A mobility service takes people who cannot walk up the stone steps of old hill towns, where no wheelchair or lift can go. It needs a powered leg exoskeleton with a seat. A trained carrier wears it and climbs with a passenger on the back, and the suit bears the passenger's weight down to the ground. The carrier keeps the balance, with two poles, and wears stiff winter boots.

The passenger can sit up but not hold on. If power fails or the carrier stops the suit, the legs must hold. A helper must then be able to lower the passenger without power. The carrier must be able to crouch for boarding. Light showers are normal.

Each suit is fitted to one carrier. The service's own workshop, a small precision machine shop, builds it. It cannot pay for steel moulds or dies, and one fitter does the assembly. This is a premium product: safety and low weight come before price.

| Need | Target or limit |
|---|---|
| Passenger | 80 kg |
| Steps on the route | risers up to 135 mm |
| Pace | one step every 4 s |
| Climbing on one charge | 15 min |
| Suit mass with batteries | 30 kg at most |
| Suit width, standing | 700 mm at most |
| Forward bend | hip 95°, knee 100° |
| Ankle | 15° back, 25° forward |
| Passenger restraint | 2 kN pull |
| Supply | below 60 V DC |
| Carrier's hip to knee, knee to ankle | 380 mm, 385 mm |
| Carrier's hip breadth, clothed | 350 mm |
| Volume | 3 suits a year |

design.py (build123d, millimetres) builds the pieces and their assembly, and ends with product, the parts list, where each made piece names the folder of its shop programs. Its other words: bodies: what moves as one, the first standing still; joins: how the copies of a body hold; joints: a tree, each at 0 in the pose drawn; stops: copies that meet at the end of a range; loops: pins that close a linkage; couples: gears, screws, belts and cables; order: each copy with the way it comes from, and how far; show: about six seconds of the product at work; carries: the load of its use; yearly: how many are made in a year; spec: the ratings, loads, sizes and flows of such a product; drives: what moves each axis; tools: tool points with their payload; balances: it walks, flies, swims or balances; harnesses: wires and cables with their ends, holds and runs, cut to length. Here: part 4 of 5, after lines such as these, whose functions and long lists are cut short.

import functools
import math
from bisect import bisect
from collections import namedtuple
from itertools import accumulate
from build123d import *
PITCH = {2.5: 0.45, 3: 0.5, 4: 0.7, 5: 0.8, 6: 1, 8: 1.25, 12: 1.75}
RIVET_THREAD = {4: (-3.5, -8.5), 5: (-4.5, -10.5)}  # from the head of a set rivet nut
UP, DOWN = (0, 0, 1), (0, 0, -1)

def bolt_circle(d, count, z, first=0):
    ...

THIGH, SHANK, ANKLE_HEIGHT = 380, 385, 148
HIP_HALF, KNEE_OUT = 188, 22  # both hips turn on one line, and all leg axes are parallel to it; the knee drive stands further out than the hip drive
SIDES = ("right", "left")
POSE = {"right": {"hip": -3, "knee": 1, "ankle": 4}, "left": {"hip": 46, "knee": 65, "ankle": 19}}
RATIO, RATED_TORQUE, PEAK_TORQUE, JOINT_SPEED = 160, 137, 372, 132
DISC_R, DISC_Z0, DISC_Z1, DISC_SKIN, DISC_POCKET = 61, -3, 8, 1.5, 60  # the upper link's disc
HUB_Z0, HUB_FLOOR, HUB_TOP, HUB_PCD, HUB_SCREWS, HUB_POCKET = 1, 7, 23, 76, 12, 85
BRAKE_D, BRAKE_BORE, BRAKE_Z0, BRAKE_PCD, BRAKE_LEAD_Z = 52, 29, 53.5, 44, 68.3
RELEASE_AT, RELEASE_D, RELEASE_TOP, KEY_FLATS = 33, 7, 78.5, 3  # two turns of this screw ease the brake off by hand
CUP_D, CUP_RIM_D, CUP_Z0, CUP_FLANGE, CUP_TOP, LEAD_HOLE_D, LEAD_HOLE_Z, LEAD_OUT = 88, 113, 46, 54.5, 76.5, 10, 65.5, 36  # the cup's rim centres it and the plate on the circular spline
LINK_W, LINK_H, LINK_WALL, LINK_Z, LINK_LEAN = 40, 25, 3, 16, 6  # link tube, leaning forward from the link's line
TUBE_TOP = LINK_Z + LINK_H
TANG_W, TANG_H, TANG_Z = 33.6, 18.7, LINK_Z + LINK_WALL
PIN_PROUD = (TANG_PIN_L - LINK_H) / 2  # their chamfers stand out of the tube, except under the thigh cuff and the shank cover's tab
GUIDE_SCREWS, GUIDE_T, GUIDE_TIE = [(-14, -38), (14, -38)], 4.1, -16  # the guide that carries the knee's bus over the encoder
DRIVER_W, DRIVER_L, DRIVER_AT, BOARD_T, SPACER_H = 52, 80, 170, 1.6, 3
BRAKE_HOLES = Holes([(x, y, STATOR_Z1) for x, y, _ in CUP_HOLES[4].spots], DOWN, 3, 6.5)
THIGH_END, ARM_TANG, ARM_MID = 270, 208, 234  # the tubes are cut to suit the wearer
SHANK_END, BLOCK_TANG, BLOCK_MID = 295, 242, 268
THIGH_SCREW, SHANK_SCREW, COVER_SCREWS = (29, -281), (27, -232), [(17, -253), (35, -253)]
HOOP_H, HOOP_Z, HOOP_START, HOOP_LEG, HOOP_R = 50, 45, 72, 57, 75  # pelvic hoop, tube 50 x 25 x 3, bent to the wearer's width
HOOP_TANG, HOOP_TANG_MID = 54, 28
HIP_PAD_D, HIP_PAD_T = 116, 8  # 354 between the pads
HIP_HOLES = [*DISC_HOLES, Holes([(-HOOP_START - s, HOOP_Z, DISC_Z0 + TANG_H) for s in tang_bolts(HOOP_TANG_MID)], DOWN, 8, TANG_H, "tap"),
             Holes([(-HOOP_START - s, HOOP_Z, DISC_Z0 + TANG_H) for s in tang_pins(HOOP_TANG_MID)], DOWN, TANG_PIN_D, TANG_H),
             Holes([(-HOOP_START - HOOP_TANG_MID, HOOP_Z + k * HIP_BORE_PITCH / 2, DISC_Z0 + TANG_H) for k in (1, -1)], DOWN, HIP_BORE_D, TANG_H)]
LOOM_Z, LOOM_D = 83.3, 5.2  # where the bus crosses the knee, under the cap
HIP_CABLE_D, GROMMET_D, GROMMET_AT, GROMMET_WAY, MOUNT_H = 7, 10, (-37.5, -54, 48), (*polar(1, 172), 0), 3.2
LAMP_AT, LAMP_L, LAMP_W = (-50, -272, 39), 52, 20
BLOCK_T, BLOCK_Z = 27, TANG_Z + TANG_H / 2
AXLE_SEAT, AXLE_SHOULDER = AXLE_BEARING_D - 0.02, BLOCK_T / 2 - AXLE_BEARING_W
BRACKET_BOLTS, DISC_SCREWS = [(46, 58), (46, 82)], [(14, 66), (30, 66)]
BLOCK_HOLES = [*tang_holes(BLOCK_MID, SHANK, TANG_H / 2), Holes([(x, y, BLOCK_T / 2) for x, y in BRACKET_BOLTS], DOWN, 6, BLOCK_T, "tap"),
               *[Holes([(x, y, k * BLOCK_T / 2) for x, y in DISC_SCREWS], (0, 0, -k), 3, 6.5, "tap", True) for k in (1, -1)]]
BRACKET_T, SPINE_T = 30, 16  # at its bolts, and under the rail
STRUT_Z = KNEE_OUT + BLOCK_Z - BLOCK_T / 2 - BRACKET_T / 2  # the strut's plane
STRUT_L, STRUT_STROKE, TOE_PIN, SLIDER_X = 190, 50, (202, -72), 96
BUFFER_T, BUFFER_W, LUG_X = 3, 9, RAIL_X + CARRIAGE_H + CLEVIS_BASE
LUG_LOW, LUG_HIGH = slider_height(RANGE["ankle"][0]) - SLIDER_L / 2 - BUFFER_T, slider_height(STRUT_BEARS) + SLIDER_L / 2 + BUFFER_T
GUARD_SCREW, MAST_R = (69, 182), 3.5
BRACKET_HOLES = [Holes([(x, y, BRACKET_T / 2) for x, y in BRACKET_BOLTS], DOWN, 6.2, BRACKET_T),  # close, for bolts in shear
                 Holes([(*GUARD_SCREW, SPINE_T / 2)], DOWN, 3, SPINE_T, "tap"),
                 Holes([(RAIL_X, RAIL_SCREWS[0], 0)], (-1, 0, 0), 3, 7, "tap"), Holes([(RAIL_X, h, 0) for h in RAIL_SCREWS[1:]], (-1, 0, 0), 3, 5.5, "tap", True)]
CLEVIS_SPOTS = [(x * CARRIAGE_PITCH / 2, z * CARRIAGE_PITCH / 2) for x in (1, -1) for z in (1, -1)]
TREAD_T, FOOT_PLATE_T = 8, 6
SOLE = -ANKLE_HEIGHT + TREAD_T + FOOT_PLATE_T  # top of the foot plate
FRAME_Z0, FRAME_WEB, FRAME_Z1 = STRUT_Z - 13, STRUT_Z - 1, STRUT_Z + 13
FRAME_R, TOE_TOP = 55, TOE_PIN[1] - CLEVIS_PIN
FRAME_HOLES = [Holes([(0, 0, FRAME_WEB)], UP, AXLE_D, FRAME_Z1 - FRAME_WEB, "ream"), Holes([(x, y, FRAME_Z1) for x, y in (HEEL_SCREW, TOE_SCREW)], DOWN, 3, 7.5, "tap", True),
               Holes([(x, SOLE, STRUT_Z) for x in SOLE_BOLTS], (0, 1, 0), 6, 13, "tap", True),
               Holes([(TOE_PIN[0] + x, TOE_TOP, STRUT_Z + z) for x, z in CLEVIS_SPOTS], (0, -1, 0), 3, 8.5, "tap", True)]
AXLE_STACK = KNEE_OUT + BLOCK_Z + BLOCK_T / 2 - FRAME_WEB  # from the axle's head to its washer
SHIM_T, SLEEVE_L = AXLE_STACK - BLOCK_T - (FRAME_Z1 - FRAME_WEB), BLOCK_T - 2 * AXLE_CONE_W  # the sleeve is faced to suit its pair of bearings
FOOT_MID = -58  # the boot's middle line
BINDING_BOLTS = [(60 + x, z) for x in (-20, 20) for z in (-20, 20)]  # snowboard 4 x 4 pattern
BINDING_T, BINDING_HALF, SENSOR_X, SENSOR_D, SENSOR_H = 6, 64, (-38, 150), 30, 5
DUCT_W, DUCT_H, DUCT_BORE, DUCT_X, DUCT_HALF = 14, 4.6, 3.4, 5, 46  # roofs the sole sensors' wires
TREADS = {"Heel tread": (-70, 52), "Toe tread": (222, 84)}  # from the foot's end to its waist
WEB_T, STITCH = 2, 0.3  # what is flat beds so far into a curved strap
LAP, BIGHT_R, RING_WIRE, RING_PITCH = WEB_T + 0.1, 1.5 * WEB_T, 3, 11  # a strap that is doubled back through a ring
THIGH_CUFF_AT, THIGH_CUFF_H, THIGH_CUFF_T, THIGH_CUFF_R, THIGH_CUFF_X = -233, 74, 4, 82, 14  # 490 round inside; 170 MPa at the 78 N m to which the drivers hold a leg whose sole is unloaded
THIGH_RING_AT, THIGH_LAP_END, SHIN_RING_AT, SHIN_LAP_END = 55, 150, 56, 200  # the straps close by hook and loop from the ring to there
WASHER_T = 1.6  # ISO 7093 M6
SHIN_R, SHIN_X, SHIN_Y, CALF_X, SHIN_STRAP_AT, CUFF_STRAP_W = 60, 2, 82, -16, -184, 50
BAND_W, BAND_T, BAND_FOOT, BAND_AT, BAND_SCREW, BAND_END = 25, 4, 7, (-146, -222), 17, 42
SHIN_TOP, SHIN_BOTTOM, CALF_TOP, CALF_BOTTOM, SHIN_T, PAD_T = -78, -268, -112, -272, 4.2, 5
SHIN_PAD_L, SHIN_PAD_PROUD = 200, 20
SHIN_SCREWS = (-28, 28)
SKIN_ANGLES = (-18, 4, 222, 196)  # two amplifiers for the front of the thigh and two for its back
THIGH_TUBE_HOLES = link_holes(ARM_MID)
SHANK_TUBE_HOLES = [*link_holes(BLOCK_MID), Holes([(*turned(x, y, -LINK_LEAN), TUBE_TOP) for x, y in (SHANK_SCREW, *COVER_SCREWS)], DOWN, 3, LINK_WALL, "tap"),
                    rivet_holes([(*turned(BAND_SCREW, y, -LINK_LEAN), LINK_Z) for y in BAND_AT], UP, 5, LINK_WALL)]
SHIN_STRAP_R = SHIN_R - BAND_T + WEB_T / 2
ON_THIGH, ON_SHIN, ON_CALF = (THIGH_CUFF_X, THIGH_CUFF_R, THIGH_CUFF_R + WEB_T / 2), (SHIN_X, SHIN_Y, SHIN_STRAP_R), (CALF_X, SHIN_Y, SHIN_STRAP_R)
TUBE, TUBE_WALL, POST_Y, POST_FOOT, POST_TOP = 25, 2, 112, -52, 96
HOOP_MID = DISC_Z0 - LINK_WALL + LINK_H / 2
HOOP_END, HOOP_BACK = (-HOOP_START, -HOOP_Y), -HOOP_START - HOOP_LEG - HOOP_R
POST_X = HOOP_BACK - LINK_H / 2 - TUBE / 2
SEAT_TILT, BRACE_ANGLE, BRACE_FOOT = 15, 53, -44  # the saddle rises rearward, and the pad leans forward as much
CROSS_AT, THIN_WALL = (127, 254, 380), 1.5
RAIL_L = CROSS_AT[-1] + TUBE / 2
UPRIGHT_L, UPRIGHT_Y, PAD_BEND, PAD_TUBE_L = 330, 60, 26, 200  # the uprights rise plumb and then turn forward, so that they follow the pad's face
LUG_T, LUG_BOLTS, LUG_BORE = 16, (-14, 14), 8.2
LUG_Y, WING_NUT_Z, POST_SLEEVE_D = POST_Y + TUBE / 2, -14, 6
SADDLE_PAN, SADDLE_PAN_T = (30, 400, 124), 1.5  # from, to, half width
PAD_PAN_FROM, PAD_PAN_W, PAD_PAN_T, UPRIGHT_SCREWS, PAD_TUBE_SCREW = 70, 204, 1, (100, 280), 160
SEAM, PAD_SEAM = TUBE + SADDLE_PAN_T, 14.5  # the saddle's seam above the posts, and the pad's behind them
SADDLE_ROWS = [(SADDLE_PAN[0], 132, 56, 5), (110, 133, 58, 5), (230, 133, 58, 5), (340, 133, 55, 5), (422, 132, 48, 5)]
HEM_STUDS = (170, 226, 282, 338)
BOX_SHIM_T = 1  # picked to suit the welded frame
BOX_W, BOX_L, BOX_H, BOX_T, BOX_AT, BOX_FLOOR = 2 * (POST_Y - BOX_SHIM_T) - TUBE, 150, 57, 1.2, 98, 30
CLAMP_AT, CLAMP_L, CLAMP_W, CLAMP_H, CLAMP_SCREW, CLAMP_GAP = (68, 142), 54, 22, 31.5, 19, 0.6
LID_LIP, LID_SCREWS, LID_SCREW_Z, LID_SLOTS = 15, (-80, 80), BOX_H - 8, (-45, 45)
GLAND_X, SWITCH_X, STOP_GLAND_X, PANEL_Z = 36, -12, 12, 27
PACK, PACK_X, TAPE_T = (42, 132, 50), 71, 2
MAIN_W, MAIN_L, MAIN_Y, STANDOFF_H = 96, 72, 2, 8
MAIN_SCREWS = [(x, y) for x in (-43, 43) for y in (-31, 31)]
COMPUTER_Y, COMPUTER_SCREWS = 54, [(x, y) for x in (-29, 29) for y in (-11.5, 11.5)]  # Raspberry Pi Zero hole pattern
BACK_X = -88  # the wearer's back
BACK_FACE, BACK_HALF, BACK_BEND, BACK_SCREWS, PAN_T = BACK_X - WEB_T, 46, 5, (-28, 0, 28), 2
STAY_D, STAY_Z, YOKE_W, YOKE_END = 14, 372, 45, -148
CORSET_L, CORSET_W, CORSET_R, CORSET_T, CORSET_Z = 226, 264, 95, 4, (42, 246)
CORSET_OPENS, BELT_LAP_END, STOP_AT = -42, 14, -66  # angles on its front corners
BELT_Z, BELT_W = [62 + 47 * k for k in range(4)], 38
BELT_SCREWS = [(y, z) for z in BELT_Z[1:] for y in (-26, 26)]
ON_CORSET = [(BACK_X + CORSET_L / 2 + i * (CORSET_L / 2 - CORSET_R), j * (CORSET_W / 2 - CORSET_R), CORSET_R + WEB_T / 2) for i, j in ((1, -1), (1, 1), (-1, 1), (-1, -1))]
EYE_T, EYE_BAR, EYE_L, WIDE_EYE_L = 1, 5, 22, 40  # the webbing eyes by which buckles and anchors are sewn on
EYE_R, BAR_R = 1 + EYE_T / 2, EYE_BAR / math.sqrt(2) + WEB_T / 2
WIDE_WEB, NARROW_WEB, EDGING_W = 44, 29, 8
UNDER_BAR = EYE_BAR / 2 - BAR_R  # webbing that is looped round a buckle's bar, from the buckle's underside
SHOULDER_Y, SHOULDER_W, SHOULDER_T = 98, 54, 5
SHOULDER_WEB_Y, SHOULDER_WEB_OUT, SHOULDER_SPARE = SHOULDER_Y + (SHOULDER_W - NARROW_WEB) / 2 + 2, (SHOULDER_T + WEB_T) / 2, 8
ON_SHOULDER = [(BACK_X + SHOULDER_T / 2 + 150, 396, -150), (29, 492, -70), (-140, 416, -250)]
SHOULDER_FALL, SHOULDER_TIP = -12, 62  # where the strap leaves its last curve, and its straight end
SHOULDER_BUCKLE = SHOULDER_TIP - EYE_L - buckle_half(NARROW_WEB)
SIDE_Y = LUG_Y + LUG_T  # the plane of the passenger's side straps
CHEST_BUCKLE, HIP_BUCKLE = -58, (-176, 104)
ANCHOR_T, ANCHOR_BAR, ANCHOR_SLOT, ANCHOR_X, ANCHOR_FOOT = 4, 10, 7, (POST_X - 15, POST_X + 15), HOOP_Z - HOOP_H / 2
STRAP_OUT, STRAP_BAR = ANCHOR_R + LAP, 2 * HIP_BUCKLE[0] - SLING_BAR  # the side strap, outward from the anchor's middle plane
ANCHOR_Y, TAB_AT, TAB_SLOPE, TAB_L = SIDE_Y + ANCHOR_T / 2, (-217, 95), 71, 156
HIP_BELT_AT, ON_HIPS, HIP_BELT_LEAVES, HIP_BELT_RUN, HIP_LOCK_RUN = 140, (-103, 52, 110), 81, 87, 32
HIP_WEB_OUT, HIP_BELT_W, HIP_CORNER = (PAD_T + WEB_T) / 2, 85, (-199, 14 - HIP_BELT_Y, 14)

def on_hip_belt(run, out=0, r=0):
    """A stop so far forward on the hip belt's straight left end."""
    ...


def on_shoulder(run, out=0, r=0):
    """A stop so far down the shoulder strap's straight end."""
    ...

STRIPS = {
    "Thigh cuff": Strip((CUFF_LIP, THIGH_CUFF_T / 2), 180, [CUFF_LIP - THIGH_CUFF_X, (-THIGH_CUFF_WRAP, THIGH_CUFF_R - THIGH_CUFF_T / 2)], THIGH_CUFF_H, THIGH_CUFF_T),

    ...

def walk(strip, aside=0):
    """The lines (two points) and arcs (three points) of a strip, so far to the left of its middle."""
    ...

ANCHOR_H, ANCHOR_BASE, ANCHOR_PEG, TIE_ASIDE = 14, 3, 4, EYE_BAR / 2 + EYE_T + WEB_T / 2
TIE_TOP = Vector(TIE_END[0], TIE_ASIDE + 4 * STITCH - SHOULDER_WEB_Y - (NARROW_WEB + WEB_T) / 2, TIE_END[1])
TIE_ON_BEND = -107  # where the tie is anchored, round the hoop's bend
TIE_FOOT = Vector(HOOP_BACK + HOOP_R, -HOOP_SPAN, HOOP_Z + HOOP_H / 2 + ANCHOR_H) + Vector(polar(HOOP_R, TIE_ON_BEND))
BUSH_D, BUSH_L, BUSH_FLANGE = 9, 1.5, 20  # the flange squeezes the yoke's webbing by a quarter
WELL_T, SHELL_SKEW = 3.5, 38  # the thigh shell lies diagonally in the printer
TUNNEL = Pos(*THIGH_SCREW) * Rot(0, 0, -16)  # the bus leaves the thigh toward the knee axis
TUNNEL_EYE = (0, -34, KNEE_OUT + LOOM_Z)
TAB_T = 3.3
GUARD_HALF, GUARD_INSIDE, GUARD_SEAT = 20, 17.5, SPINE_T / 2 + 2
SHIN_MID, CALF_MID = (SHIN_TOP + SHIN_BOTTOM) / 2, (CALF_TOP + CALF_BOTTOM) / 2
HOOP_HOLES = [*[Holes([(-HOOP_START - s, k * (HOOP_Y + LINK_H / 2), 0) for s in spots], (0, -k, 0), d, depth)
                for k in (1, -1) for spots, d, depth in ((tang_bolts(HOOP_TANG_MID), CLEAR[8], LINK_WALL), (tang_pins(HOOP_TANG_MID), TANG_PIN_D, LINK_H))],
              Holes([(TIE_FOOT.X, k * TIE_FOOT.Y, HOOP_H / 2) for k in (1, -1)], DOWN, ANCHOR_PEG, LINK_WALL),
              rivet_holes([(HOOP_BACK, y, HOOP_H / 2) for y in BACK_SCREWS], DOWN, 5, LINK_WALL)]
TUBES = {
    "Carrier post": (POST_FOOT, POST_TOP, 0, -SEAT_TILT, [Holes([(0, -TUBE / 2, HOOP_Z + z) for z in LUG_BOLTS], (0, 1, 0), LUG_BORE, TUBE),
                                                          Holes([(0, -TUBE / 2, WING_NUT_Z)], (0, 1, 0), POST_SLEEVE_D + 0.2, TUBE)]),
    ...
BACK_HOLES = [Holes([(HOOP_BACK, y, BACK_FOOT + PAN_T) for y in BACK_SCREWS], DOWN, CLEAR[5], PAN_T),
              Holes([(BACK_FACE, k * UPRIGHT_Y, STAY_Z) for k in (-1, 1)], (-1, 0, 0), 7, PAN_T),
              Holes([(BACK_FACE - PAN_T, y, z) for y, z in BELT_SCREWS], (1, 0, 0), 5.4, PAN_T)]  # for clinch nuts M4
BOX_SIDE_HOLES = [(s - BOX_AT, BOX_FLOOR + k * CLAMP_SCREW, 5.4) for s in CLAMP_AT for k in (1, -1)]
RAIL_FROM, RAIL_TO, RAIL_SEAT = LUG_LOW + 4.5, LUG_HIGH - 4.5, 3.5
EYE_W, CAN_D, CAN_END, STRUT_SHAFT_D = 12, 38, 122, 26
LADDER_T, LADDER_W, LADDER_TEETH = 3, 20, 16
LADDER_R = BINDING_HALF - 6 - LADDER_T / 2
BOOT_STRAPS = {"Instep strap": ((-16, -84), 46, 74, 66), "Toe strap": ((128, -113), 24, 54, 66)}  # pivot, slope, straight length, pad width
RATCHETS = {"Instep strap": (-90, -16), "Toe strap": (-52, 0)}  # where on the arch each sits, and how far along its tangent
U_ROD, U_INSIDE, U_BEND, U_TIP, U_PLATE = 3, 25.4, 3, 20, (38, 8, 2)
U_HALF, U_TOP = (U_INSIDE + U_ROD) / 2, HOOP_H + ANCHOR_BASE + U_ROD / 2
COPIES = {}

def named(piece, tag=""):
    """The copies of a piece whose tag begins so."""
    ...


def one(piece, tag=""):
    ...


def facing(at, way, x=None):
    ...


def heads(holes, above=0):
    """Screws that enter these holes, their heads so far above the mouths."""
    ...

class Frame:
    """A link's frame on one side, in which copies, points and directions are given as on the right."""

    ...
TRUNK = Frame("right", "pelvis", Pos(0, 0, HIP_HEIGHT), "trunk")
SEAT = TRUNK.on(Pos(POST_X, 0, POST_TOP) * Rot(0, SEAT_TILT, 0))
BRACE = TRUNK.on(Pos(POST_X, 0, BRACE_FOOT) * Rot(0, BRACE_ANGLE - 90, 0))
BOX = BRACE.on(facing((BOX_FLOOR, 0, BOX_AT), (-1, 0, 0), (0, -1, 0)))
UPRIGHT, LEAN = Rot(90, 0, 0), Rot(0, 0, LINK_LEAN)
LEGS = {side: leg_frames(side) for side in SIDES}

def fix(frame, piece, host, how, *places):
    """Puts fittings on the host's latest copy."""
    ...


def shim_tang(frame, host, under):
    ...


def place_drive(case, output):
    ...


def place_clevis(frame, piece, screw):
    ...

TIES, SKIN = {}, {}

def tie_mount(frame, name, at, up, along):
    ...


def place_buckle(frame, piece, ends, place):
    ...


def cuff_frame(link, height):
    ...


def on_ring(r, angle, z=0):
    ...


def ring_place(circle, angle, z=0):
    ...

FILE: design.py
for side, leg in LEGS.items():
    place_drive(leg.hip, leg.pelvis.on(tag="hip"))
    place_drive(leg.knee, leg.arm.on(tag="knee"))
    leg.pelvis.put("Hip plate {}")
    shim_tang(leg.pelvis, "Hip plate {}", Pos(-HOOP_START - HOOP_TANG_MID, HOOP_Z, DISC_Z0) * Rot(0, 0, 90))
    leg.pelvis.put("Button screw M8x20", *[Pos(x, y, HOOP_MID + LINK_H / 2) for x, y, _ in HIP_HOLES[1].spots])
    leg.pelvis.put("Hip pad", Pos(0, 0, DISC_Z0 - HIP_PAD_T / 2))
    leg.pelvis.put("Spring pin", *[facing((x, y, DISC_Z0 - LINK_WALL), DOWN) for x, y, _ in HIP_HOLES[2].spots], tag="hoop")

    leg.hip.put("Thigh tube")
    leg.hip.put("Spring pin", *heads(THIGH_TUBE_HOLES[2])[:2], *heads(THIGH_TUBE_HOLES[2], -PIN_PROUD)[2:])
    leg.hip.put("Button screw M6x16", *heads(THIGH_TUBE_HOLES[0])[:2], tag="upper")
    leg.hip.put("Button screw M6x20", *heads(THIGH_TUBE_HOLES[0], THIGH_CUFF_T + WASHER_T)[2:])
    leg.hip.put("Large washer", *heads(THIGH_TUBE_HOLES[0], THIGH_CUFF_T)[2:])
    leg.arm.put("Knee arm {}")
    shim_tang(leg.hip, "Knee arm {}", Pos(0, -ARM_MID, TANG_Z))
    leg.thigh.put("Thigh shell {}", Rot(0, 0, -SHELL_SKEW))
    leg.thigh.put("Shell screw", Pos(*THIGH_SCREW, TANG_Z + TANG_H + WELL_T), tag="hip shell")
    cuff = cuff_frame(leg.thigh, THIGH_CUFF_AT)
    for piece in ("Thigh cuff", "Thigh pad", "Thigh strap", "Ring strap"):
        cuff.put(piece, even="z")
    cuff.put("Strap loop", ring_place(ON_THIGH, THIGH_RING_AT), tag="thigh")
    cuff = cuff.on(Pos(THIGH_CUFF_X, THIGH_CUFF_R))
    SKIN[side] = [cuff.on(on_ring(THIGH_CUFF_R + WEB_T - STITCH, angle)) for angle in SKIN_ANGLES]
    for sensor in SKIN[side]:
        sensor.put("Skin sensor")
    if side == "left":
        cuff.put("Strap tail", on_ring(THIGH_CUFF_R + LAP + 1.5 * WEB_T - 2 * STITCH, 98), even="z")

    leg.knee.put("Shank tube {}")
    fix(leg.knee, "Rivet nut M5", "Shank tube {}", "crimp", *heads(SHANK_TUBE_HOLES[-1]))
    leg.knee.put("Spring pin", *heads(SHANK_TUBE_HOLES[2])[:2], *heads(SHANK_TUBE_HOLES[2], PIN_PROUD)[2:])
    leg.knee.put("Bus guide")
    leg.knee.put("Button screw M3x8", *[Pos(x, y, CUP_TOP + GUIDE_T) for x, y in GUIDE_SCREWS], tag="guide")
    leg.knee.put("Button screw M6x16", *heads(SHANK_TUBE_HOLES[0])[:2], tag="upper")
    leg.knee.put("Button screw M6x16", *heads(SHANK_TUBE_HOLES[0])[2:], tag="lower")
    leg.shank.put("Shank shell {}")
    leg.shank.put("Shell screw", Pos(*SHANK_SCREW, TUBE_TOP + WELL_T + 1.6), tag="knee shell")
    leg.shank.put("Shank cover {}")
    leg.shank.put("Button screw M3x6", *[Pos(x, y, TUBE_TOP + TAB_T) for x, y in COVER_SCREWS])
    leg.shank.put("Lamp", facing(LAMP_AT, (-1, 0, 0), UP))
    for height in BAND_AT:
        band = cuff_frame(leg.shank, height)
        band.put("Shin band", even="z")
        band.put("Button screw M5x20", facing((BAND_SCREW, BAND_FOOT, 0), (0, 1, 0)))
        band = band.on(Pos(SHIN_X, SHIN_Y))
        band.put("Shin insert", *[on_ring(SHIN_R - BAND_T - 0.1, a) for a in SHIN_SCREWS])
        band.put("Button screw M3x8", *[on_ring(SHIN_R, a) for a in SHIN_SCREWS], tag="shin")
    shin = cuff_frame(leg.shank, SHIN_MID).on(Pos(SHIN_X, SHIN_Y))
    shin.put("Shin shell", even="y")
    shin.put("Shin pad", Pos(0, 0, SHIN_TOP + SHIN_PAD_PROUD - SHIN_PAD_L / 2 - SHIN_MID), even="y")
    strap = cuff_frame(leg.shank, SHIN_STRAP_AT)
    strap.put("Shin strap", even="z")
    if side == "right":
        strap.put("Strap tail", facing((-24, SHIN_Y - SHIN_STRAP_R - WEB_T, -14), (0, -1, 0), (-1, 0, -0.18)))
    strap.put("Strap loop", ring_place(ON_SHIN, SHIN_RING_AT), tag="shin")
    calf = cuff_frame(leg.shank, CALF_MID).on(Pos(CALF_X, SHIN_Y))
    calf.put("Calf plate", Rot(0, 0, 180), even="y")
    calf.put("Calf pad", Pos(0, 0, 58), Pos(0, 0, -56), even="y")

    block = leg.ankle.on(Pos(0, 0, KNEE_OUT + BLOCK_Z))
    block.put("Ankle block", even="z")
    shim_tang(leg.knee, "Ankle block", Pos(0, -BLOCK_MID, TANG_Z))
    seats = [facing((0, 0, k * AXLE_SHOULDER), (0, 0, k)) for k in (-1, 1)]
    block.put("Ankle bearing outer", *seats)
    block.on(body=leg.foot.body).put("Ankle bearing inner", *seats)
    block.on(body=leg.foot.body).put("Ankle sleeve", Pos(0, 0, -SLEEVE_L / 2))
    block.put("Button screw M3x8", *heads(BLOCK_HOLES[-2], TAB_T), tag="disc")
    leg.ankle.put("Ankle disc {}", Pos(0, 0, KNEE_OUT))
    rail = leg.ankle.on(Pos(0, 0, STRUT_Z))
    rail.put("Rail bracket", even="z")
    rail.put("Button screw M6x45", *[facing((x, y, -BRACKET_T / 2), DOWN) for x, y in BRACKET_BOLTS])
    rail.put("Guide rail", even="z")
    rail.put("Cap screw M3x8", *heads(BRACKET_HOLES[2], RAIL_SEAT), *heads(BRACKET_HOLES[3], RAIL_SEAT))
    rail.put("Rail guard {}")
    rail.put("Button screw M3x8", Pos(*GUARD_SCREW, GUARD_SEAT), tag="guard")
    fix(rail, "Buffer", "Rail bracket", "glue", *[facing((LUG_X - BUFFER_W / 2, height, 0), (0, k, 0), (1, 0, 0)) for height, k in ((LUG_LOW, 1), (LUG_HIGH, -1))])
    leg.slider.put("Guide carriage")
    place_clevis(leg.slider.on(tag="slider"), "Slider clevis", "Cap screw M3x12")
    leg.can.put("Strut can", even="z")
    leg.can.put("Strut lever", even="z")
    leg.can.put("Strut valve", facing((CAN_END - 12, -CAN_D / 2, 0), (0, -1, 0)))
    leg.can.put("Strut dial", Pos(15, 10, EYE_W / 2))
    leg.shaft.put("Strut shaft", even="z")

    foot = leg.foot
    foot.put("Foot frame {}")
    foot.put("Ankle axle", Pos(0, 0, FRAME_WEB))
    foot.put("Ankle shim", Pos(0, 0, FRAME_Z1), Pos(0, 0, FRAME_WEB + AXLE_STACK))
    foot.put("Axle nut", Pos(0, 0, FRAME_WEB + AXLE_STACK + SHIM_T))
    place_clevis(foot.on(Pos(TOE_PIN[0], TOE_TOP, STRUT_Z), tag="toe"), "Strut clevis", "Cap screw M3x16")
    foot.put("Heel cover {}")
    foot.put("Toe cover {}")
    foot.put("Button screw M3x8", *heads(FRAME_HOLES[1], 2), tag="foot")
    foot.put("Button screw M6x16", *heads(FRAME_HOLES[2], FOOT_PLATE_T), tag="sole")
    boot = foot.on(Pos(0, 0, FOOT_MID))
    boot.put("Foot plate", Pos(0, SOLE - FOOT_PLATE_T / 2) * UPRIGHT, even="z")
    for name in TREADS:
        boot.put(name, Pos(0, TREAD_T / 2 - ANKLE_HEIGHT) * UPRIGHT, even="z")
    boot.put("Binding", even="z")
    boot.put("Sunk screw M6x12", *[facing((x, SOLE + BINDING_T, z), (0, 1, 0)) for x, z in BINDING_BOLTS])
    boot.put("Sole sensor", *[facing((x, SOLE + BINDING_T, 0), (0, 1, 0)) for x in SENSOR_X])
    boot.put("Sole duct", facing((0, SOLE + BINDING_T, 0), (0, 1, 0), (1, 0, 0)), even="y")
    for name, (pivot, slope, reach, _) in BOOT_STRAPS.items():
        arch = boot.on(Pos(*pivot) * Rot(0, 0, slope) * UPRIGHT)
        arch.put(name, even="y")
        arch.put("Ratchet", Pos(reach, 0) * on_ring(LADDER_R + LADDER_T / 2, RATCHETS[name][0]) * Pos(RATCHETS[name][1], 0), even="y")

    leg.thigh.put("Grommet", facing(GROMMET_AT, GROMMET_WAY))
    for frame, name, at, up, along in ((leg.hip, "hip cable", (-12, -84, TUBE_TOP), UP, (0, -1, 0)),
                                       (leg.hip, "front skin", (LINK_W / 2, -112, 26), (1, 0, 0), (0, 1, 0)),
                                       (leg.hip, "rear skin", (-LINK_W / 2, -170, 26), (-1, 0, 0), DOWN),
                                       (leg.knee, "sole lead", (-13, -217, TUBE_TOP), UP, (-1, 0, 0)),
                                       (leg.knee, "lamp", (-LINK_W / 2, -250, 33), (-1, 0, 0), (0, -1, 0)),
                                       (boot, "heel", (-18, -86, BINDING_HALF), UP, (1, -1, 0))):
        tie_mount(frame, name, at, up, along)

    half = Frame(side, "pelvis", TRUNK.place)
    half.put("Carrier lug", Pos(0, 0, HOOP_Z), even="z")
    half.put("Carrier post", Pos(POST_X, -POST_Y, 0), even="y")
    half.put("Post core", facing((POST_X, TUBE_WALL - LUG_Y, HOOP_Z), (0, 1, 0), UP))
    half.put("Tube plug", Pos(POST_X, -POST_Y, POST_FOOT), tag="post")
    half.put("Button screw M8x60", *[facing((POST_X, -SIDE_Y - ANCHOR_T, HOOP_Z + z), (0, -1, 0)) for z in LUG_BOLTS])
    half.put("Lock nut M8", *[facing((POST_X, TUBE / 2 - POST_Y, HOOP_Z + z), (0, 1, 0)) for z in LUG_BOLTS])
    half.put("Button screw M4x35", facing((POST_X, TUBE / 2 - POST_Y, WING_NUT_Z), (0, 1, 0)))
    half.put("Post sleeve", facing((POST_X, -LUG_Y, WING_NUT_Z), (0, 1, 0)))
    half.put("Wing nut", facing((POST_X, -LUG_Y, WING_NUT_Z), (0, -1, 0), (1, 0, 1)))
    half.put("Shoulder strap", Pos(0, -SHOULDER_Y, 0) * UPRIGHT, even="z")
    web = half.on(Pos(0, -SHOULDER_WEB_Y, 0) * UPRIGHT)
    web.put("Shoulder web", even="z")
    web.put("Web slide", Pos(*ON_SHOULDER[1][:2]) * on_ring(SHOULDER_WEB_OUT + WEB_T / 2 - STITCH - ON_SHOULDER[1][2], 42))
    place_buckle(web, "Small buckle", [180], Pos(on_shoulder(SHOULDER_BUCKLE, SHOULDER_WEB_OUT + BAR_R - EYE_BAR / 2 - EYE_T)) * on_ring(0, SHOULDER_FALL))
    tie = Pos(TIE_FOOT) * Rot(0, 0, math.degrees(math.atan2(TIE_TOP.Y - TIE_FOOT.Y, TIE_TOP.X - TIE_FOOT.X)))
    half.put("Shoulder tie", tie * Pos(0, -TIE_ASIDE) * UPRIGHT, even="z")
    half.put("Strap anchor", tie * Pos(0, 0, -ANCHOR_H), even="y")
    clamp = half.on(Pos(TIE_FOOT.X, TIE_FOOT.Y, HOOP_Z - HOOP_H / 2) * Rot(0, 0, TIE_ON_BEND))
    clamp.put("U-bolt")
    clamp.put("U-bolt plate", Pos(0, 0, -U_PLATE[2]))
    clamp.put("Nut M3", *[facing((k * U_HALF, 0, -U_PLATE[2]), DOWN) for k in (1, -1)])
    half.put("Narrow eye", tie * facing((0, -EYE_BAR / 2, 0), (-1, 0, 0), UP), even="z")

TRUNK.put("Pelvic hoop", Pos(0, 0, HOOP_Z))
fix(TRUNK.on(Pos(0, 0, HOOP_Z)), "Rivet nut M5", "Pelvic hoop", "crimp", *heads(HOOP_HOLES[-1]))
KEY = TRUNK.on(facing((HOOP_BACK - 8, 60, HOOP_Z - HOOP_H / 2), DOWN, (0, 1, 0)))  # under the hoop's back
KEY.put("Key clip")
KEY.put("Release key", Pos(0, 0, KEY_FLATS))
REARWARD, BOTH = Rot(0, -90, 0), (-1, 1)
PLUMB = SEAT.on(Pos(0, 0, TUBE) * Rot(0, -SEAT_TILT, 0))
BRACE.put("Saddle brace", *[Pos(0, k * POST_Y, 0) for k in BOTH])
for k in BOTH:
    upright = PLUMB.on(Pos(0, k * UPRIGHT_Y, 0))
    for piece, tube, pan, t in (("Saddle rail", SEAT.on(Pos(0, k * POST_Y, TUBE / 2) * REARWARD), "saddle", SADDLE_PAN_T), ("Back upright", upright, "pad", PAD_PAN_T),
                                ("Pad tube", upright.on(Pos(0, 0, UPRIGHT_L) * Rot(0, PAD_BEND, 0)), "pad", PAD_PAN_T)):
        tube.put(piece)
        fix(tube, "Rivet nut M4", piece, "crimp", *heads(TUBES[piece][-1][0]))
        tube.put("Button screw M4x10", *heads(TUBES[piece][-1][0], t), tag=pan)
    TRUNK.put("Back stay", Pos(BACK_FACE - PAN_T, k * UPRIGHT_Y, STAY_Z))
    SEAT.put("Hem stud", *[facing((-u, k * (SADDLE_ROWS[2][1] - 2 * STITCH), SEAM + 4.5), (0, k, 0)) for u in HEM_STUDS])
SEAT.put("Front tube", Pos(0, 0, TUBE / 2) * UPRIGHT)
SEAT.put("Cross tube", *[Pos(-u, 0, TUBE / 2) * UPRIGHT for u in CROSS_AT])
SEAT.put("Tube plug", *[Pos(TUBE / 2, k * POST_Y, TUBE / 2) * REARWARD for k in BOTH])
SEAT.put("Tube plug", *[facing((-RAIL_L, k * POST_Y, TUBE / 2), (1, 0, 0)) for k in BOTH])
SEAT.put("Saddle pan", Pos(0, 0, TUBE + SADDLE_PAN_T / 2))
PLUMB.put("Pad pan", UPRIGHT)
PAD = SEAT.on(Pos(-PAD_SEAM, 0, 0) * REARWARD)
for layer in ("foam", "cloth"):
    SEAT.put(f"Saddle {layer}", Pos(0, 0, SEAM) * Rot(0, 0, 180))
    PAD.put(f"Pad {layer}")
    PAD.put(f"Bolster {layer}", Rot(180, 0, 0))
SEAT.put("Belly cloth", Pos(0, 0, SEAM) * Rot(0, 180, 0))
SEAT.put("Saddle skirt", *[Pos(0, k * (SADDLE_ROWS[1][1] - WEB_T / 2), 0) * UPRIGHT for k in BOTH])

TRUNK.put("Back plate", tag="back")
TRUNK.put("Clinch nut M4", *heads(BACK_HOLES[2]), tag="back")
TRUNK.put("Button screw M5x12", *heads(BACK_HOLES[0]))
TRUNK.put("Yoke", Pos(0, 0, STAY_Z))
TRUNK.put("Anchor bush", *heads(BACK_HOLES[1]))
TRUNK.put("Button screw M6x20", *heads(BACK_HOLES[1], BUSH_L + WASHER_T))
TRUNK.put("Strap washer", *[facing((BACK_X, y, z), (1, 0, 0)) for y, z in BELT_SCREWS])
TRUNK.put("Button screw M4x10", *[facing((BACK_X + 1, y, z), (1, 0, 0)) for y, z in BELT_SCREWS], tag="belt")
TRUNK.put("Corset", Pos(0, 0, sum(CORSET_Z) / 2))
TRUNK.put("Corset belt", *[Pos(0, 0, z) for z in BELT_Z])
TRUNK.put("Belt loop", *[ring_place(ON_CORSET[0], CORSET_OPENS, z) for z in BELT_Z])
STOP = TRUNK.on(Pos(*ON_CORSET[0][:2]) * on_ring(CORSET_R + WEB_T + LAP - STITCH, STOP_AT, BELT_Z[-1]))  # in the wearer's sight, under the right hand
STOP.put("Stop button")
tie_mount(TRUNK, "stop lead", (HOOP_BACK + LINK_H / 2, -BACK_HALF - 6, HOOP_Z), (1, 0, 0), UP)
tie_mount(TRUNK, "back plate", (BACK_FACE - 10, -BACK_HALF, 130), (0, -1, 0), UP)
TRUNK.put("Chest plate", UPRIGHT)
CHEST = walk(STRIPS["Chest plate"], -STRIPS["Chest plate"].t / 2 - WEB_T / 2)[-1]
CHEST_UP = (CHEST[1] - CHEST[0]).normalized()
TRUNK.put("Chest strap", facing((CHEST[0].X + 20 * CHEST_UP.X, 0, CHEST[0].Y + 20 * CHEST_UP.Y), (CHEST_UP.Y, 0, -CHEST_UP.X), (0, 1, 0)))
for piece in ("Hip belt", "Hip strap", "Lock strap"):
    SEAT.put(piece, Pos(0, 0, HIP_BELT_AT))
SEAT.put("Belt edging", *[Pos(0, 0, HIP_BELT_AT + k * (HIP_BELT_W - EDGING_W) / 2) for k in BOTH])
SEAT.put("Ladder lock", Pos(on_hip_belt(HIP_LOCK_RUN, HIP_WEB_OUT + BIGHT_R)) * on_ring(0, HIP_BELT_LEAVES, HIP_BELT_AT))
BELT = TRUNK.on(Pos(-104, 0, 368) * Rot(0, -30, 0))
BELT.put("Chest belt")
BELT.put("Chest belt pad", Pos(0, SIDE_Y + 2 * WEB_T + PAD_T / 2, 0) * UPRIGHT)
place_buckle(BELT, "Buckle", [0], facing((CHEST_BUCKLE, -SIDE_Y - WEB_T, 0), (0, -1, 0), (1, 0, 0)))
for piece, k in (("Buckle anchor", -1), ("Belt anchor", 1)):
    TRUNK.put(piece, Pos(0, k * ANCHOR_Y, 0) * UPRIGHT)
TRUNK.put("Belt tab", Pos(TAB_AT[0], ANCHOR_Y, TAB_AT[1]) * Rot(0, -TAB_SLOPE, 0))
SLING = TRUNK.on(Pos(0, -ANCHOR_Y, HIP_BUCKLE[1]) * Rot(180, 0, 0))
SLING.put("Buckle tab")
SLING.put("Side strap")
SLING.put("Buckle", facing((HIP_BUCKLE[0], STRAP_OUT - UNDER_BAR, 0), (0, 1, 0), (1, 0, 0)))

BOX.put("Box tray", tag="box")
BOX.put("Box lid", Plane.YZ.location)
for k in BOTH:
    for s in CLAMP_AT:
        clamp = BOX.on(facing((k * BOX_W / 2, s - BOX_AT, BOX_FLOOR), (k, 0, 0), UP))
        clamp.put("Box clamp")
        fix(clamp, "Box shim", "Box tray", "glue", Pos(0, 0, BOX_SHIM_T / 2))
        clamp.put("Button screw M4x35", *[Pos(j * CLAMP_SCREW, 0, CLAMP_H) for j in BOTH])
    BOX.put("Clinch nut M4", *[facing((k * (BOX_W / 2 - BOX_T), y, z), (-k, 0, 0)) for y, z, _ in BOX_SIDE_HOLES], tag="box")
    BOX.put("Clinch nut M3", *[facing((x, k * (BOX_L / 2 - BOX_T), LID_SCREW_Z), (0, -k, 0)) for x in LID_SCREWS])
    BOX.put("Button screw M3x6", *[facing((x, k * (BOX_L / 2 + BOX_T), LID_SCREW_Z), (0, k, 0)) for x in LID_SCREWS], tag="lid")
    fix(BOX, "Pack tape", "Box tray", "glue", Pos(k * PACK_X, 0, BOX_T))
    BOX.put("Battery pack", Pos(k * PACK_X, 0, BOX_T + TAPE_T))
    BOX.put("Pack pad", Pos(k * PACK_X, 0, BOX_T + TAPE_T + PACK[2]))
for piece, x in (("Cable gland", GLAND_X), ("Cable gland", -GLAND_X), ("Small gland", STOP_GLAND_X), ("Main switch", SWITCH_X)):
    BOX.put(piece, facing((x, -BOX_L / 2, PANEL_Z), (0, -1, 0)))
    BOX.put("Panel nut", facing((x, BOX_T - BOX_L / 2, PANEL_Z), (0, 1, 0)))
BOX.put("Standoff M3", *[Pos(x, y + MAIN_Y, 0) for x, y in MAIN_SCREWS])
BOX.put("Main board", Pos(0, MAIN_Y, STANDOFF_H))
BOX.put("Button screw M3x6", *[Pos(x, y + MAIN_Y, STANDOFF_H + BOARD_T) for x, y in MAIN_SCREWS], tag="board")
BOX.put("Standoff M2.5", *[Pos(x, y + COMPUTER_Y, 0) for x, y in COMPUTER_SCREWS])
BOX.put("Computer", Pos(0, COMPUTER_Y, STANDOFF_H))
BOX.put("Button screw M2.5x6", *[Pos(x, y + COMPUTER_Y, STANDOFF_H + BOARD_T) for x, y in COMPUTER_SCREWS])

# ---------------------------------------------------------------- list of pieces
# Steel screws are class 10.9 or better, stainless ones A2-70; every thread in metal without a lock nut is set with medium threadlocker. The axle's bar is bought quenched and tempered.
# Neutral silicone sealant closes the motor cup's joints, lead hole and spare threads. Circuit boards are lacquered against water, with their sockets masked and greased.
ANODISED = "#1a1a1c anodised aluminium"
MADE = {
    ("aluminium 7075-T6", ANODISED): ["Drive housing", "Bearing ring", "Hip plate right", "Hip plate left", "Knee arm right", "Knee arm left", "Ankle block", "Foot frame right", "Foot frame left", "Strut clevis", "Slider clevis", "Foot plate"],
    ("aluminium 7075-T6", "aluminium"): ["Output hub", "Rotor shaft", "Rail bracket", "Shin band", "Buckle anchor", "Belt anchor"],
    ("aluminium 7075-T6", "#3a3a3d anodised aluminium"): ["Thigh cuff"],
    ("aluminium 6061-T6", "aluminium"): ["Motor plate", "Motor cup", "Sensor rod", "Carrier lug", "Post core", "Back stay", *TUBES],
    ("aluminium 6061-T6", ANODISED): ["Thigh tube", "Shank tube right", "Shank tube left", "Pelvic hoop"],
    ("aluminium 5052-H32", "aluminium"): ["Saddle pan", "Pad pan", "Box tray", "Box lid", "Box shim"],
    ("aluminium 5052-H32", ANODISED): ["Back plate"],
    ("stainless steel 303", "stainless steel"): ["Ankle sleeve", "Ankle shim", "Strut pin"],
    ("stainless steel 304", "stainless steel"): ["Tang shim", "Bearing shim"],
    ("alloy steel 42CrMo4", "blackened steel"): ["Ankle axle"],
    ("acetal (POM)", "black plastic"): ["Box clamp"],
    ("PA12", "white paint"): [f"{name} {side}" for name in ("Thigh shell", "Shank shell", "Shank cover", "Ankle disc", "Rail guard", "Heel cover", "Toe cover") for side in SIDES] + ["Shin shell", "Calf plate"],
    ("PA12", "black paint"): ["Bus guide", "Sole duct"],
    ("rubber", "black rubber"): list(TREADS),
    ("foam", "#3c3c3e foam"): ["Saddle foam", "Pad foam", "Bolster foam"],
    ("foam", "#202022 fabric"): ["Thigh pad", "Shin pad", "Hip pad", "Corset", "Chest plate", "Chest belt pad"],  # neoprene, faced with cloth
    ("foam", "#666664 fabric"): ["Calf pad"],
    ("fabric", "#6c6b6a fabric"): ["Saddle cloth", "Belly cloth", "Pad cloth", "Bolster cloth", "Saddle skirt"],
    ("fabric", "#1c1c1f fabric"): ["Thigh strap", "Ring strap", "Strap tail", "Shin strap", "Corset belt", "Chest strap", "Shoulder strap", "Shoulder tie", "Hip belt", "Chest belt",
                                   "Shoulder web", "Yoke", "Hip strap", "Lock strap", "Side strap", "Buckle tab", "Belt tab", "Belt edging", "Wide eye", "Narrow eye"],
}
STANDARDS = {"Cap": "ISO4762", "Button": "ISO7380", "Sunk": "ISO10642"}
SCREWS = {name: f"{STANDARDS[name.split()[0]]} {name.split()[2]}" for name in COPIES if " screw M" in name} | {"Shell screw": "ISO4762 M3x8"}
REDUCER = f"strain wave reducer set size 32, light series, {RATIO}:1, {RATED_TORQUE} N m rated, 216 mean, {PEAK_TORQUE} repeated peak, 686 momentary"
MOTOR = "frameless brushless ring motor 85 x 20, bore 55, 48 V 400 W, 1.2 N m rated, 3.2 peak, 0.115 N m/A, with Hall sensors and a thermistor in the winding"
BRAKE = "spring-applied three-disc brake 52 x 18 with hand release, 3.2 N m, released by 48 V 0.25 A and held off at 22 V"
TAPER = "tapered roller bearing 30202 15 x 35 x 11.75, greased, with sealing ring"
ROLLER, GUIDE, STRUT, BINDING = "crossed roller bearing 90 x 106 x 8, full complement, C 9.1 kN, C0 17.4 kN", "linear ball guide MGN12H", "air spring damper strut 190 mm, 50 mm stroke, pumped to 800 N rising to 1500, 8 mm eyes", "snowboard binding with two ratchet straps"


def unit(name, finish, material, grams, *threads):
    return {"bought": name, "finish": finish, "material": material, "grams": grams, **({"threads": list(threads)} if threads else {})}


def thread(d, start, end, male=False, pitch=None):
    return {"male": male, "d": d, "pitch": pitch or PITCH[d], "from": list(start), "to": list(end)}


PIECES = {name: {"folder": name.lower().replace(" ", "_"), "material": material, "finish": finish} for (material, finish), names in MADE.items() for name in names}
PIECES["Sensor rod"]["threads"] = [thread(4, (0, 0, HUB_Z0), (0, 0, HUB_FLOOR - 1.5), True)]
PIECES["Output hub"]["threads"] = [thread(4, (0, 0, HUB_FLOOR), (0, 0, HUB_Z0))]
PIECES |= {name: {"folder": name.lower().replace(" ", "_"), "material": "FR4", "finish": "green plastic"} for name in ("Encoder board", "Driver board", "Main board")}
PIECES |= {name: {"bought": size, "finish": "stainless steel" if name.endswith(("M3x12", "M4x35", "M8x60")) else "blackened steel"} for name, size in SCREWS.items()}
PIECES |= {name: {"bought": size} for name, size in {
    "Rotor bearing inner": "BEARING 6802", "Rotor bearing outer": "BEARING 6802", "O-ring": "ORING 90x1", "Shaft clip": "DIN6799 12",
    "Sensor magnet": "MAGNET 6x3", "Pin clip": "DIN6799 6", "Shin insert": "INSERT M3x4", "Axle nut": "ISO4032 M12x1", "Nut M3": "ISO4032 M3", "Lock nut M8": "ISO7040 M8", "Clinch nut M3": "CLINCH M3",
    "Clinch nut M4": "CLINCH M4", "Standoff M3": "STANDOFF M3x8", "Standoff M2.5": "STANDOFF M2.5x8"}.items()}
PIECES |= {
    "Circular spline": unit(REDUCER, "steel", "steel", 290), "Flexspline": unit(REDUCER, "steel", "steel", 85), "Wave generator": unit(REDUCER, "steel", "steel", 165),
    "Stator": unit(MOTOR, "copper", "steel", 240), "Rotor": unit(MOTOR, "steel", "steel", 68),
    "Brake": unit(BRAKE, "zinc steel", "steel", 140, *[thread(3, (x, y, z), (x, y, z - BRAKE_HOLES.depth)) for x, y, z in BRAKE_HOLES.spots]), "Brake disc": unit(BRAKE, "blackened steel", "steel", 30),
    "Brake release": unit(BRAKE, "blackened steel", "steel", 1), "Release seal": unit("O-ring 6 x 1.5 NBR", "black rubber", "rubber NBR", 0.1), "Release key": unit("hexagon key ISO 2936 3 mm", "blackened steel", "steel", 5),
    "Key clip": unit("self-adhesive spring clip for 3 mm", "black plastic", "PA6", 1), "Gap pad": unit("thermal gap pad 20 x 15 x 2.5, 6 W/mK, insulating", "grey rubber", "silicone", 2.5),
    "Key plug": unit("slit membrane plug for a 5 mm hole, through which a key is pushed", "white rubber", "silicone", 0.1),
    "Spring pin": unit("heavy spring pin ISO 8752 6 x 26", "blackened steel", "spring steel", 3.6),
    "Roller inner ring": unit(ROLLER, "steel", "steel", 60), "Roller outer ring": unit(ROLLER, "steel", "steel", 70),
    "Ankle bearing inner": unit(TAPER, "steel", "steel", 34), "Ankle bearing outer": unit(TAPER, "steel", "steel", 21),
    "Stop pin": unit("hardened dowel pin ISO 8734 8 m6 x 30", "steel", "bearing steel 100Cr6", 11.8),
    "Wave washer": unit("bearing preload wave washer for a 24 mm seat, 0.5 fitted", "blackened steel", "spring steel", 0.2),
    "Large washer": unit("large washer ISO 7093 6.4 x 18 x 1.6", "blackened steel", "steel", 2.8),
    **{f"Rivet nut M{d}": unit(f"knurled flush blind rivet nut M{d}", "zinc steel", "steel", {4: 0.9, 5: 1.3}[d], thread(d, (0, 0, start), (0, 0, end))) for d, (start, end) in RIVET_THREAD.items()},
    "Lip seal": unit("rotary lip seal 96 x 102 x 3 NBR", "black rubber", "rubber NBR", 4),

    "Board spacer": unit("nylon spacer 3.2 x 6 x 3", "white plastic", "PA6", 0.1),
    "Guide rail": unit(GUIDE, "steel", "stainless steel", round(0.65 * (RAIL_TO - RAIL_FROM))),
    "Guide carriage": unit(GUIDE, "blackened steel", "stainless steel", 54, *[thread(3, (x, 0, z), (x, -3.5, z)) for x, z in CLEVIS_SPOTS]),
    "Strut can": unit(STRUT, "#0d0f16 paint", "aluminium", 132), "Strut shaft": unit(STRUT, "#77726a paint", "aluminium", 70), "Strut lever": unit(STRUT, "#2f8fd0 paint", "aluminium", 5),
    "Strut valve": unit(STRUT, "chrome", "aluminium", 2), "Strut dial": unit(STRUT, "red paint", "aluminium", 1), "Buffer": unit("polyurethane buffer pad 9 x 16 x 3, 95 Shore A", "#2a55c8 plastic", "TPU", 0.5),
    "Binding": unit(BINDING, "black plastic", "PA6-GF30", 330), "Instep strap": unit(BINDING, "black plastic", "TPU", 85), "Toe strap": unit(BINDING, "black plastic", "TPU", 65),
    "Ratchet": unit(BINDING, "chrome", "aluminium", 25),
    "Sole sensor": unit("flat load cell 30 x 5, 1500 N, 3.3 V with amplifier and lead", "steel", "stainless steel", 16),
    "Skin sensor": unit("EMG amplifier, isolated to 4 kV (type BF), 3.3 V with lead, and stick-on electrodes that plug in by 900 mm cords", "black plastic", "ABS", 8),
    "Lamp": unit("snap-in LED indicator 52 x 20, red, 3.3 V 10 mA", "#a01820 plastic", "PC", 8),
    "Strap loop": unit("welded oblong ring for 50 mm webbing", "steel", "stainless steel", 7), "Belt loop": unit("welded oblong ring for 38 mm webbing", "steel", "stainless steel", 6),
    "Buckle": unit("heavy-duty side-release buckle for 45 mm webbing, 2.5 kN", "black plastic", "PA6-GF30", 35), "Small buckle": unit("side-release buckle for 30 mm webbing", "black plastic", "acetal (POM)", 14),
    "Ladder lock": unit("self-locking strap adjuster for 30 mm webbing, 5 kN", "blackened steel", "steel", 5), "Web slide": unit("three-bar slide for 30 mm webbing", "black plastic", "acetal (POM)", 2),
    "Anchor bush": unit("flanged belt anchor bush 6.4 x 9 x 1.5, flange 20", "zinc steel", "steel", 4), "Hem stud": unit("iron-on stud 7 mm", "steel", "stainless steel", 0.3),
    "Post sleeve": unit("spacer sleeve 4.3 x 6 x 25", "aluminium", "aluminium", 0.9), "Wing nut": unit("wing nut DIN 315 M4", "steel", "stainless steel", 2.5, thread(4, (0, 0, 0), (0, 0, 4.6))),
    "Strap anchor": unit("webbing anchor 30 mm with locating peg", "steel", "stainless steel", 10),
    "U-bolt": unit("square U-bolt M3 for 25 mm tube", "steel", "stainless steel", 10, *[thread(3, (k * U_HALF, 0, 0), (k * U_HALF, 0, -U_TIP), True) for k in (1, -1)]),
    "U-bolt plate": unit("backing plate for a U-bolt M3", "steel", "stainless steel", 4.5),
    "Tie mount": unit("self-adhesive cable tie mount 10 x 10", "black plastic", "PA6", 0.3), "Grommet": unit("split grommet for 7 mm cable, 10 mm hole", "black rubber", "rubber EPDM", 1),
    "Strap washer": unit("large washer ISO 7093 4.3 x 12 x 1", "blackened steel", "steel", 0.8),
    "Lead bush": unit("cable grommet bush for a 10 mm hole", "black plastic", "PA6", 0.1),
    "Tube plug": unit("ribbed plug for square tube 25 x 2", "black plastic", "LDPE", 3),
    "Battery pack": unit("lithium polymer battery 6S 22.2 V 5 Ah with protection board, thermistor and XT60 lead", "#24408e plastic", "PVC", 640),
    "Pack pad": unit("self-adhesive foam pad 30 x 100 x 5", "black foam", "foam", 1), "Pack tape": unit("self-adhesive hook-and-loop tape 38 x 120", "black fabric", "fabric", 4),
    **{name: unit(f"cable gland M12 x 1.5 for {span} mm", "black plastic", "PA6", 4, thread(12, (0, 0, 0), (0, 0, -8), True, 1.5)) for name, span in (("Cable gland", "3 to 7"), ("Small gland", "2 to 5"))},
    "Panel nut": unit("gland lock nut M12 x 1.5", "black plastic", "PA6", 1, thread(12, (0, 0, 0), (0, 0, 6), pitch=1.5)),
    "Main switch": unit("latching main switch 48 V 2 A, 12 mm bush", "black plastic", "PA6", 10, thread(12, (0, 0, 0), (0, 0, -8), True, 1.5)),
    "Stop button": unit("emergency stop button in a belt case, 29 mm latching mushroom, two normally closed contacts with direct opening, 60 V 2 A, with lead", "red plastic", "PA6", 30),
    "Computer": unit("single-board computer 65 x 30, 1 GHz with WLAN, 5 V 2 W", "green plastic", "FR4", 12),
}

# ---------------------------------------------------------------- wiring
# Rails
#   BAT    44.4 V: two 6S packs in series, 222 Wh. A diode bridges each, so that the suit lives on 22 V and can set its foot down if one pack's protection opens
#   VBAT   14 A mean at most and 36 A for a second: BAT through a 30 A fuse, which bears both and outlasts the legs' fuses
#   VBUS   VBAT through four transistors and a relay in series; the transistors break the current, and the relay then opens dry
#          VLEFT and VRIGHT, which the drivers hold to 7 A mean and 18 A for a second, go to the legs behind slow 10 A fuses; the knee bus's two contacts a pole bear 10 A, its silicone wires 14
#   VLOG   44.4 V, 0.5 A, and 1.3 A while the brakes pull off: BAT through a 2 A fuse and the main switch; it keeps computer and sensors alive after a stop, or without the main fuse
#   VSTOP  VLOG through the stop button's first contact: it charges VBUS and feeds the relay's coil, whose return passes the second contact. Neither leaves the trunk.
#   VSAFE  VSTOP through a transistor that follows the coil, and a diode: it holds the four brakes off. Without it, or without its driver, a brake closes in 10 ms; till then the driver shorts the winding.
#          With no power at all, a helper eases each brake off with the hexagon key, through the hole in its cap, and the wearer kneels.
#   +12V   0.5 A from each driver's converter, for its gates;  +5V 0.5 A from the main board's converter, for the computer;  +3V3 from a converter on each driver and a regulator on the main board
# Loads
#   each motor, 10 A rated and 27 A peak: J3 of its joint's driver, by the motor lead;  its Hall sensors and thermistor: J7, by the Hall lead
#   each brake: J6 of that driver, by the brake lead
#   each output encoder: J4 of that driver, by the encoder lead
#   hip drivers: J3 and J4 of the main board, by the hip cables;  knee drivers: J2 of the hip driver, by the knee bus
#   four isolated skin amplifiers a leg: J5 of the hip driver; the wearer sticks their electrodes on under the clothes
#   two sole sensors and the lamp: J5 of the knee driver
#   main switch: J5 of the main board;  computer: J6;  stop button: J7, by the stop lead
VOLTS, DRIVE_AMPS, PHASE_AMPS, BRAKE_AMPS = 44.4, 3.5, 10, 0.25
BUS_PINS = {1: "GND", 5: "GND", 2: "CANH", 6: "CANL", 3: "VLOG", 7: "VSAFE", 4: "VBUS", 8: "VBUS"}
MOTOR_PINS, HALL_PINS = dict(enumerate("WVU", 1)), dict(enumerate(("WINDING", "H1", "H2", "H3", "+3V3", "GND"), 1))
BRAKE_PINS = {1: "COIL", 2: "BRAKE"}
ENCODER_PINS = dict(enumerate(("+3V3", "ANGLE", "GND"), 1))
SENSOR_PINS = dict(enumerate((net for k in range(1, 5) for net in ("+3V3", f"S{k}", "GND")), 1))
SWITCH_PINS, STOP_PINS = {1: "VFUSED", 2: "VLOG"}, {1: "VLOG", 2: "VSTOP", 3: "STOP_LOW", 4: "GND"}
COMPUTER_PINS = dict(enumerate(("+5V", "TX", "RX", "GND"), 1))
COLOURS = {"GND": "black", "VBUS": "red", "+3V3": "red", "+5V": "red", "VLOG": "orange", "VSAFE": "brown", "VSTOP": "brown", "COIL": "brown", "WINDING": "orange",
           "CANH": "yellow", "CANL": "green", "U": "blue", "V": "green", "W": "yellow", "H2": "grey", "H3": "violet", "RX": "grey"}
# Free lengths between plugs and holds, in the order of each harness's runs.
CUT_LENGTHS = {
    "motor lead": [85], "Hall lead": [115], "brake lead": [140], "encoder lead": [130], "right hip cable": [45, 392, 55, 40], "left hip cable": [45, 415, 55, 55], "knee bus": [125, 92, 125],
    "skin leads": [120, 295, 315, 80, 145, 180], "sole lead": [45, 405, 65, 32, 35, 105, 37, 85, 65], "pack lead": [50], "switch lead": [40], "stop lead": [70, 148, 135, 90, 85, 75], "computer lead": [40],
}
HARNESSES = []


def harness(name, after, ends, runs, wires, holds=None):
    """runs: (cover or None, ends, holds and points in turn)."""
    lengths, laid_out = next(iter(cuts) for kind, cuts in CUT_LENGTHS.items() if name.endswith(kind)), []
    for cover, *way in runs:
        via = [item for stop in way[:-1] for item in ([stop, next(lengths)] if isinstance(stop, str) else [stop])] + way[-1:]
        laid_out.append({"via": via, "cover": cover} if cover else via)
    HARNESSES.append({"name": name, "after": after, "ends": ends, "holds": holds or {}, "runs": laid_out, "wires": wires})


def socket(board, ref, **more):
    return {"board": board, "ref": ref, **more}


def lead(copy, frame, at, out, row, by="lead", **more):
    return {"on": copy, "by": by, "at": frame.point(*at), "out": frame.way(*out), "row": frame.way(*row), **more}


def tied(side, name, bundle):
    mount, frame = TIES[side, name]
    return {"tie": mount, "at": frame.point(0, 0, MOUNT_H + bundle / 2), "along": frame.way(1, 0, 0)}


def core(net, start, end, gauge, amps, colour=None):
    return [net, start, end, f"AWG{gauge} silicone {colour or COLOURS.get(net.split('>')[-1], 'white')}", amps]


def bus(gauge, amps, rail="VBUS"):
    return [core(rail if net == "VBUS" else net, f"from.{pin}", f"to.{pin}", *((gauge, amps / 2) if net in ("VBUS", "GND") else (gauge + 6, 0.15))) for pin, net in BUS_PINS.items()]


def sensor_wires(count, colour=None):
    return [core(net, f"plug.{pin}", f"s{(pin + 2) // 3}.{(pin - 1) % 3 + 1}", 28, 0.01, colour) for pin, net in SENSOR_PINS.items() if pin <= 3 * count]


for side, leg in LEGS.items():
    hip, knee, mounts_on = one("Driver board", leg.hip.tag), one("Driver board", leg.knee.tag), named("Tie mount", side)[-2]
    for case, driver in ((leg.hip, hip), (leg.knee, knee)):
        outlet = (0, -LEAD_OUT, LEAD_HOLE_Z - 1.8)
        hand = 1 if side == "right" else -1  # both legs have the same board
        harness(f"{case.tag} motor lead", driver, {"motor": lead(one("Stator", case.tag), case, outlet, (0, -1, 0), (-hand, 0, 0), pitch=2.4), "plug": socket(driver, "J3", fitted_in_place=True)},
                [(None, "motor", "plug")], [core(net, f"motor.{pin}", f"plug.{pin}", 18, PHASE_AMPS) for pin, net in MOTOR_PINS.items()])
        spread = {str(pin): case.point(1.2 * hand + x, -LEAD_OUT, LEAD_HOLE_Z + 1.6 + z) for pin, (x, z, _) in zip(HALL_PINS, bolt_circle(2, len(HALL_PINS), 0))}
        harness(f"{case.tag} Hall lead", driver, {"motor": lead(one("Stator", case.tag), case, (1.2 * hand, -LEAD_OUT, LEAD_HOLE_Z + 1.6), (0, -1, 0), (1, 0, 0), pins=spread), "plug": socket(driver, "J7", fitted_in_place=True)},
                [("twisted", "motor", case.point(14 * hand, -105, 70), "plug")], [core(net, f"motor.{pin}", f"plug.{pin}", 28, 0.02) for pin, net in HALL_PINS.items()])
        harness(f"{case.tag} brake lead", driver, {"brake": lead(one("Brake", case.tag), case, (-1.4 * hand, -LEAD_OUT, BRAKE_LEAD_Z), (0, -1, 0), (1, 0, 0), pitch=1), "plug": socket(driver, "J6", fitted_in_place=True)},
                [("twisted", "brake", case.point(-1.4 * hand, -52, BRAKE_LEAD_Z), case.point(9 * hand, -125, 64), "plug")], [core(net, f"brake.{pin}", f"plug.{pin}", 28, BRAKE_AMPS) for pin, net in BRAKE_PINS.items()])
        harness(f"{case.tag} encoder lead", driver, {"encoder": socket(one("Encoder board", case.tag), "J1"), "plug": socket(driver, "J4")},
                [("twisted", "encoder", case.point(0, -125, 70), "plug")], [core(net, f"encoder.{pin}", f"plug.{pin}", 28, 0.02) for pin, net in ENCODER_PINS.items()])

    k = SIDES.index(side)
    gland = BOX.on(Pos(GLAND_X * (1 - 2 * k), -BOX_L / 2 - 7, PANEL_Z))
    harness(f"{side} hip cable", named("Button screw M8x20", side)[-1], {"from": socket("Main board-1", ("J4", "J3")[k], fitted_in_place=True), "to": socket(hip, "J1")},
            [("twisted", "from", "gland"), ("spiral", "gland", leg.pelvis.point(-195, -120, -45), leg.pelvis.point(-120, -80 - POSE[side]["hip"] / 2, 70), "grommet"), ("twisted", "grommet", "tie", "to")], bus(20, 2 * DRIVE_AMPS, f"V{side.upper()}>VBUS"),
            {"gland": {"by": named("Cable gland")[k], "at": gland.point(0, 0, 0), "along": gland.way(0, -1, 0)}, "tie": tied(side, "hip cable", 5.4),
             "grommet": {"by": one("Grommet", side), "at": leg.thigh.point(*GROMMET_AT), "along": leg.thigh.way(*-Vector(GROMMET_WAY)), "after": one("Grommet", side)}})

    tunnel = leg.thigh.on(TUNNEL)
    harness(f"{side} knee bus", mounts_on, {"from": socket(hip, "J2"), "to": socket(knee, "J1")},
            [("twisted", "from", tunnel.point(-10, 2, 80), tunnel.point(-2, -18, 100), "eye"), ("sleeve", "eye", "tie"), ("twisted", "tie", leg.knee.point(0, -75, 82), "to")], bus(22, DRIVE_AMPS),
            {"eye": {"by": f"Thigh shell {side}-1", "at": tunnel.point(*TUNNEL_EYE), "along": tunnel.way(0, -1, 0), "after": f"Thigh shell {side}-1"},
             "tie": {"tie": one("Bus guide", side), "at": leg.knee.point(0, GUIDE_TIE, CUP_TOP + GUIDE_T + LOOM_D / 2), "along": leg.knee.way(0, -1, 0)}})

    skin = {f"s{n}": lead(copy, frame, (0, -18, 2.8), (0, -1, 0), (1, 0, 0), pitch=1) for n, (copy, frame) in enumerate(zip(named("Skin sensor", side), SKIN[side]), 1)}
    harness(f"{side} skin leads", named("Skin sensor", side)[-1], {"plug": socket(hip, "J5"), **skin},
            [(None, "plug", leg.hip.point(31, -165, 52), "front"), ("twisted", "front", leg.thigh.point(62, -70, -5), leg.thigh.point(96, -150, -36), "s1"),
             ("twisted", "front", leg.thigh.point(58, -64, -12), leg.thigh.point(104, -150, -62), "s2"),
             (None, "plug", leg.hip.point(-30, -176, 54), "rear"), ("twisted", "rear", "s3"), ("twisted", "rear", "s4")],
            sensor_wires(4, "red"), {"front": tied(side, "front skin", 3), "rear": tied(side, "rear skin", 3)})

    sole = leg.foot.on(Pos(0, SOLE + BINDING_T + DUCT_BORE / 2, FOOT_MID))
    ends = {f"s{n}": lead(copy, sole, (x - math.copysign(SENSOR_D / 2, x), 0, 0), (-math.copysign(1, x), 0, 0), UP, pitch=1) for n, (copy, x) in enumerate(zip(named("Sole sensor", side), SENSOR_X), 1)}
    harness(f"{side} sole lead", one("Lamp", side), {"plug": socket(knee, "J5"), "lamp": lead(one("Lamp", side), leg.shank, (LAMP_AT[0] + 9, *LAMP_AT[1:]), (1, 0, 0), UP, pitch=1), **ends},
            [(None, "plug", leg.knee.point(2, -212, 57), "shank"), ("sleeve", "shank", leg.ankle.point(-85, 90, 40), leg.ankle.point(-70, -10, 12), "heel"), (None, "heel", sole.point(2, 14, BINDING_HALF - 3), "edge", "sole"),
             (None, "sole", "s1"), (None, "sole", sole.point(40, 0, 0), "toe", "s2"), (None, "plug", leg.knee.point(-24, -222, 56), "rear", "lamp")],
            sensor_wires(2) + [core(SENSOR_PINS[pin], f"plug.{pin}", f"lamp.{pin - 10}", 28, 0.01) for pin in (11, 12)],
            {"shank": tied(side, "sole lead", 3.6), "heel": tied(side, "heel", 3.6), "rear": tied(side, "lamp", 2),
             **{name: {"by": "tape", "on": one("Binding", side), "at": sole.point(x, -0.2, z), "along": sole.way(*way)}
                for name, x, z, way in (("edge", DUCT_X, DUCT_HALF - 4, DOWN), ("sole", DUCT_X, 11, DOWN), ("toe", 100, 0, (1, 0, 0)))}})

for k, pack, ref, nets in zip(BOTH, named("Battery pack"), ("J1", "J2"), (("MID", "BAT"), ("GND", "MID"))):
    harness(f"{SIDES[k < 0]} pack lead", "Battery pack-2", {"pack": lead(pack, BOX, (k * (PACK_X - PACK[0] / 2), 45, 46), (-k, 0, 0), (0, 1, 0), pitch=5), "plug": socket("Main board-1", ref)},
            [(None, "pack", "plug")], [core(net, f"pack.{pin}", f"plug.{pin}", 12, 4 * DRIVE_AMPS, colour) for pin, net, colour in zip((1, 2), nets, ("black", "red"))])
harness("switch lead", "Main board-1", {"plug": socket("Main board-1", "J5"), "main": lead("Main switch-1", BOX, (SWITCH_X, 18 - BOX_L / 2, PANEL_Z), (0, 1, 0), (1, 0, 0), "solder", pitch=4)},
        [(None, "plug", "main")], [core(net, f"plug.{pin}", f"main.{pin}", 24, 0.7) for pin, net in SWITCH_PINS.items()])
STOP_LEAD_Z = sum(BELT_Z[-2:]) / 2  # it runs round the corset between two belts
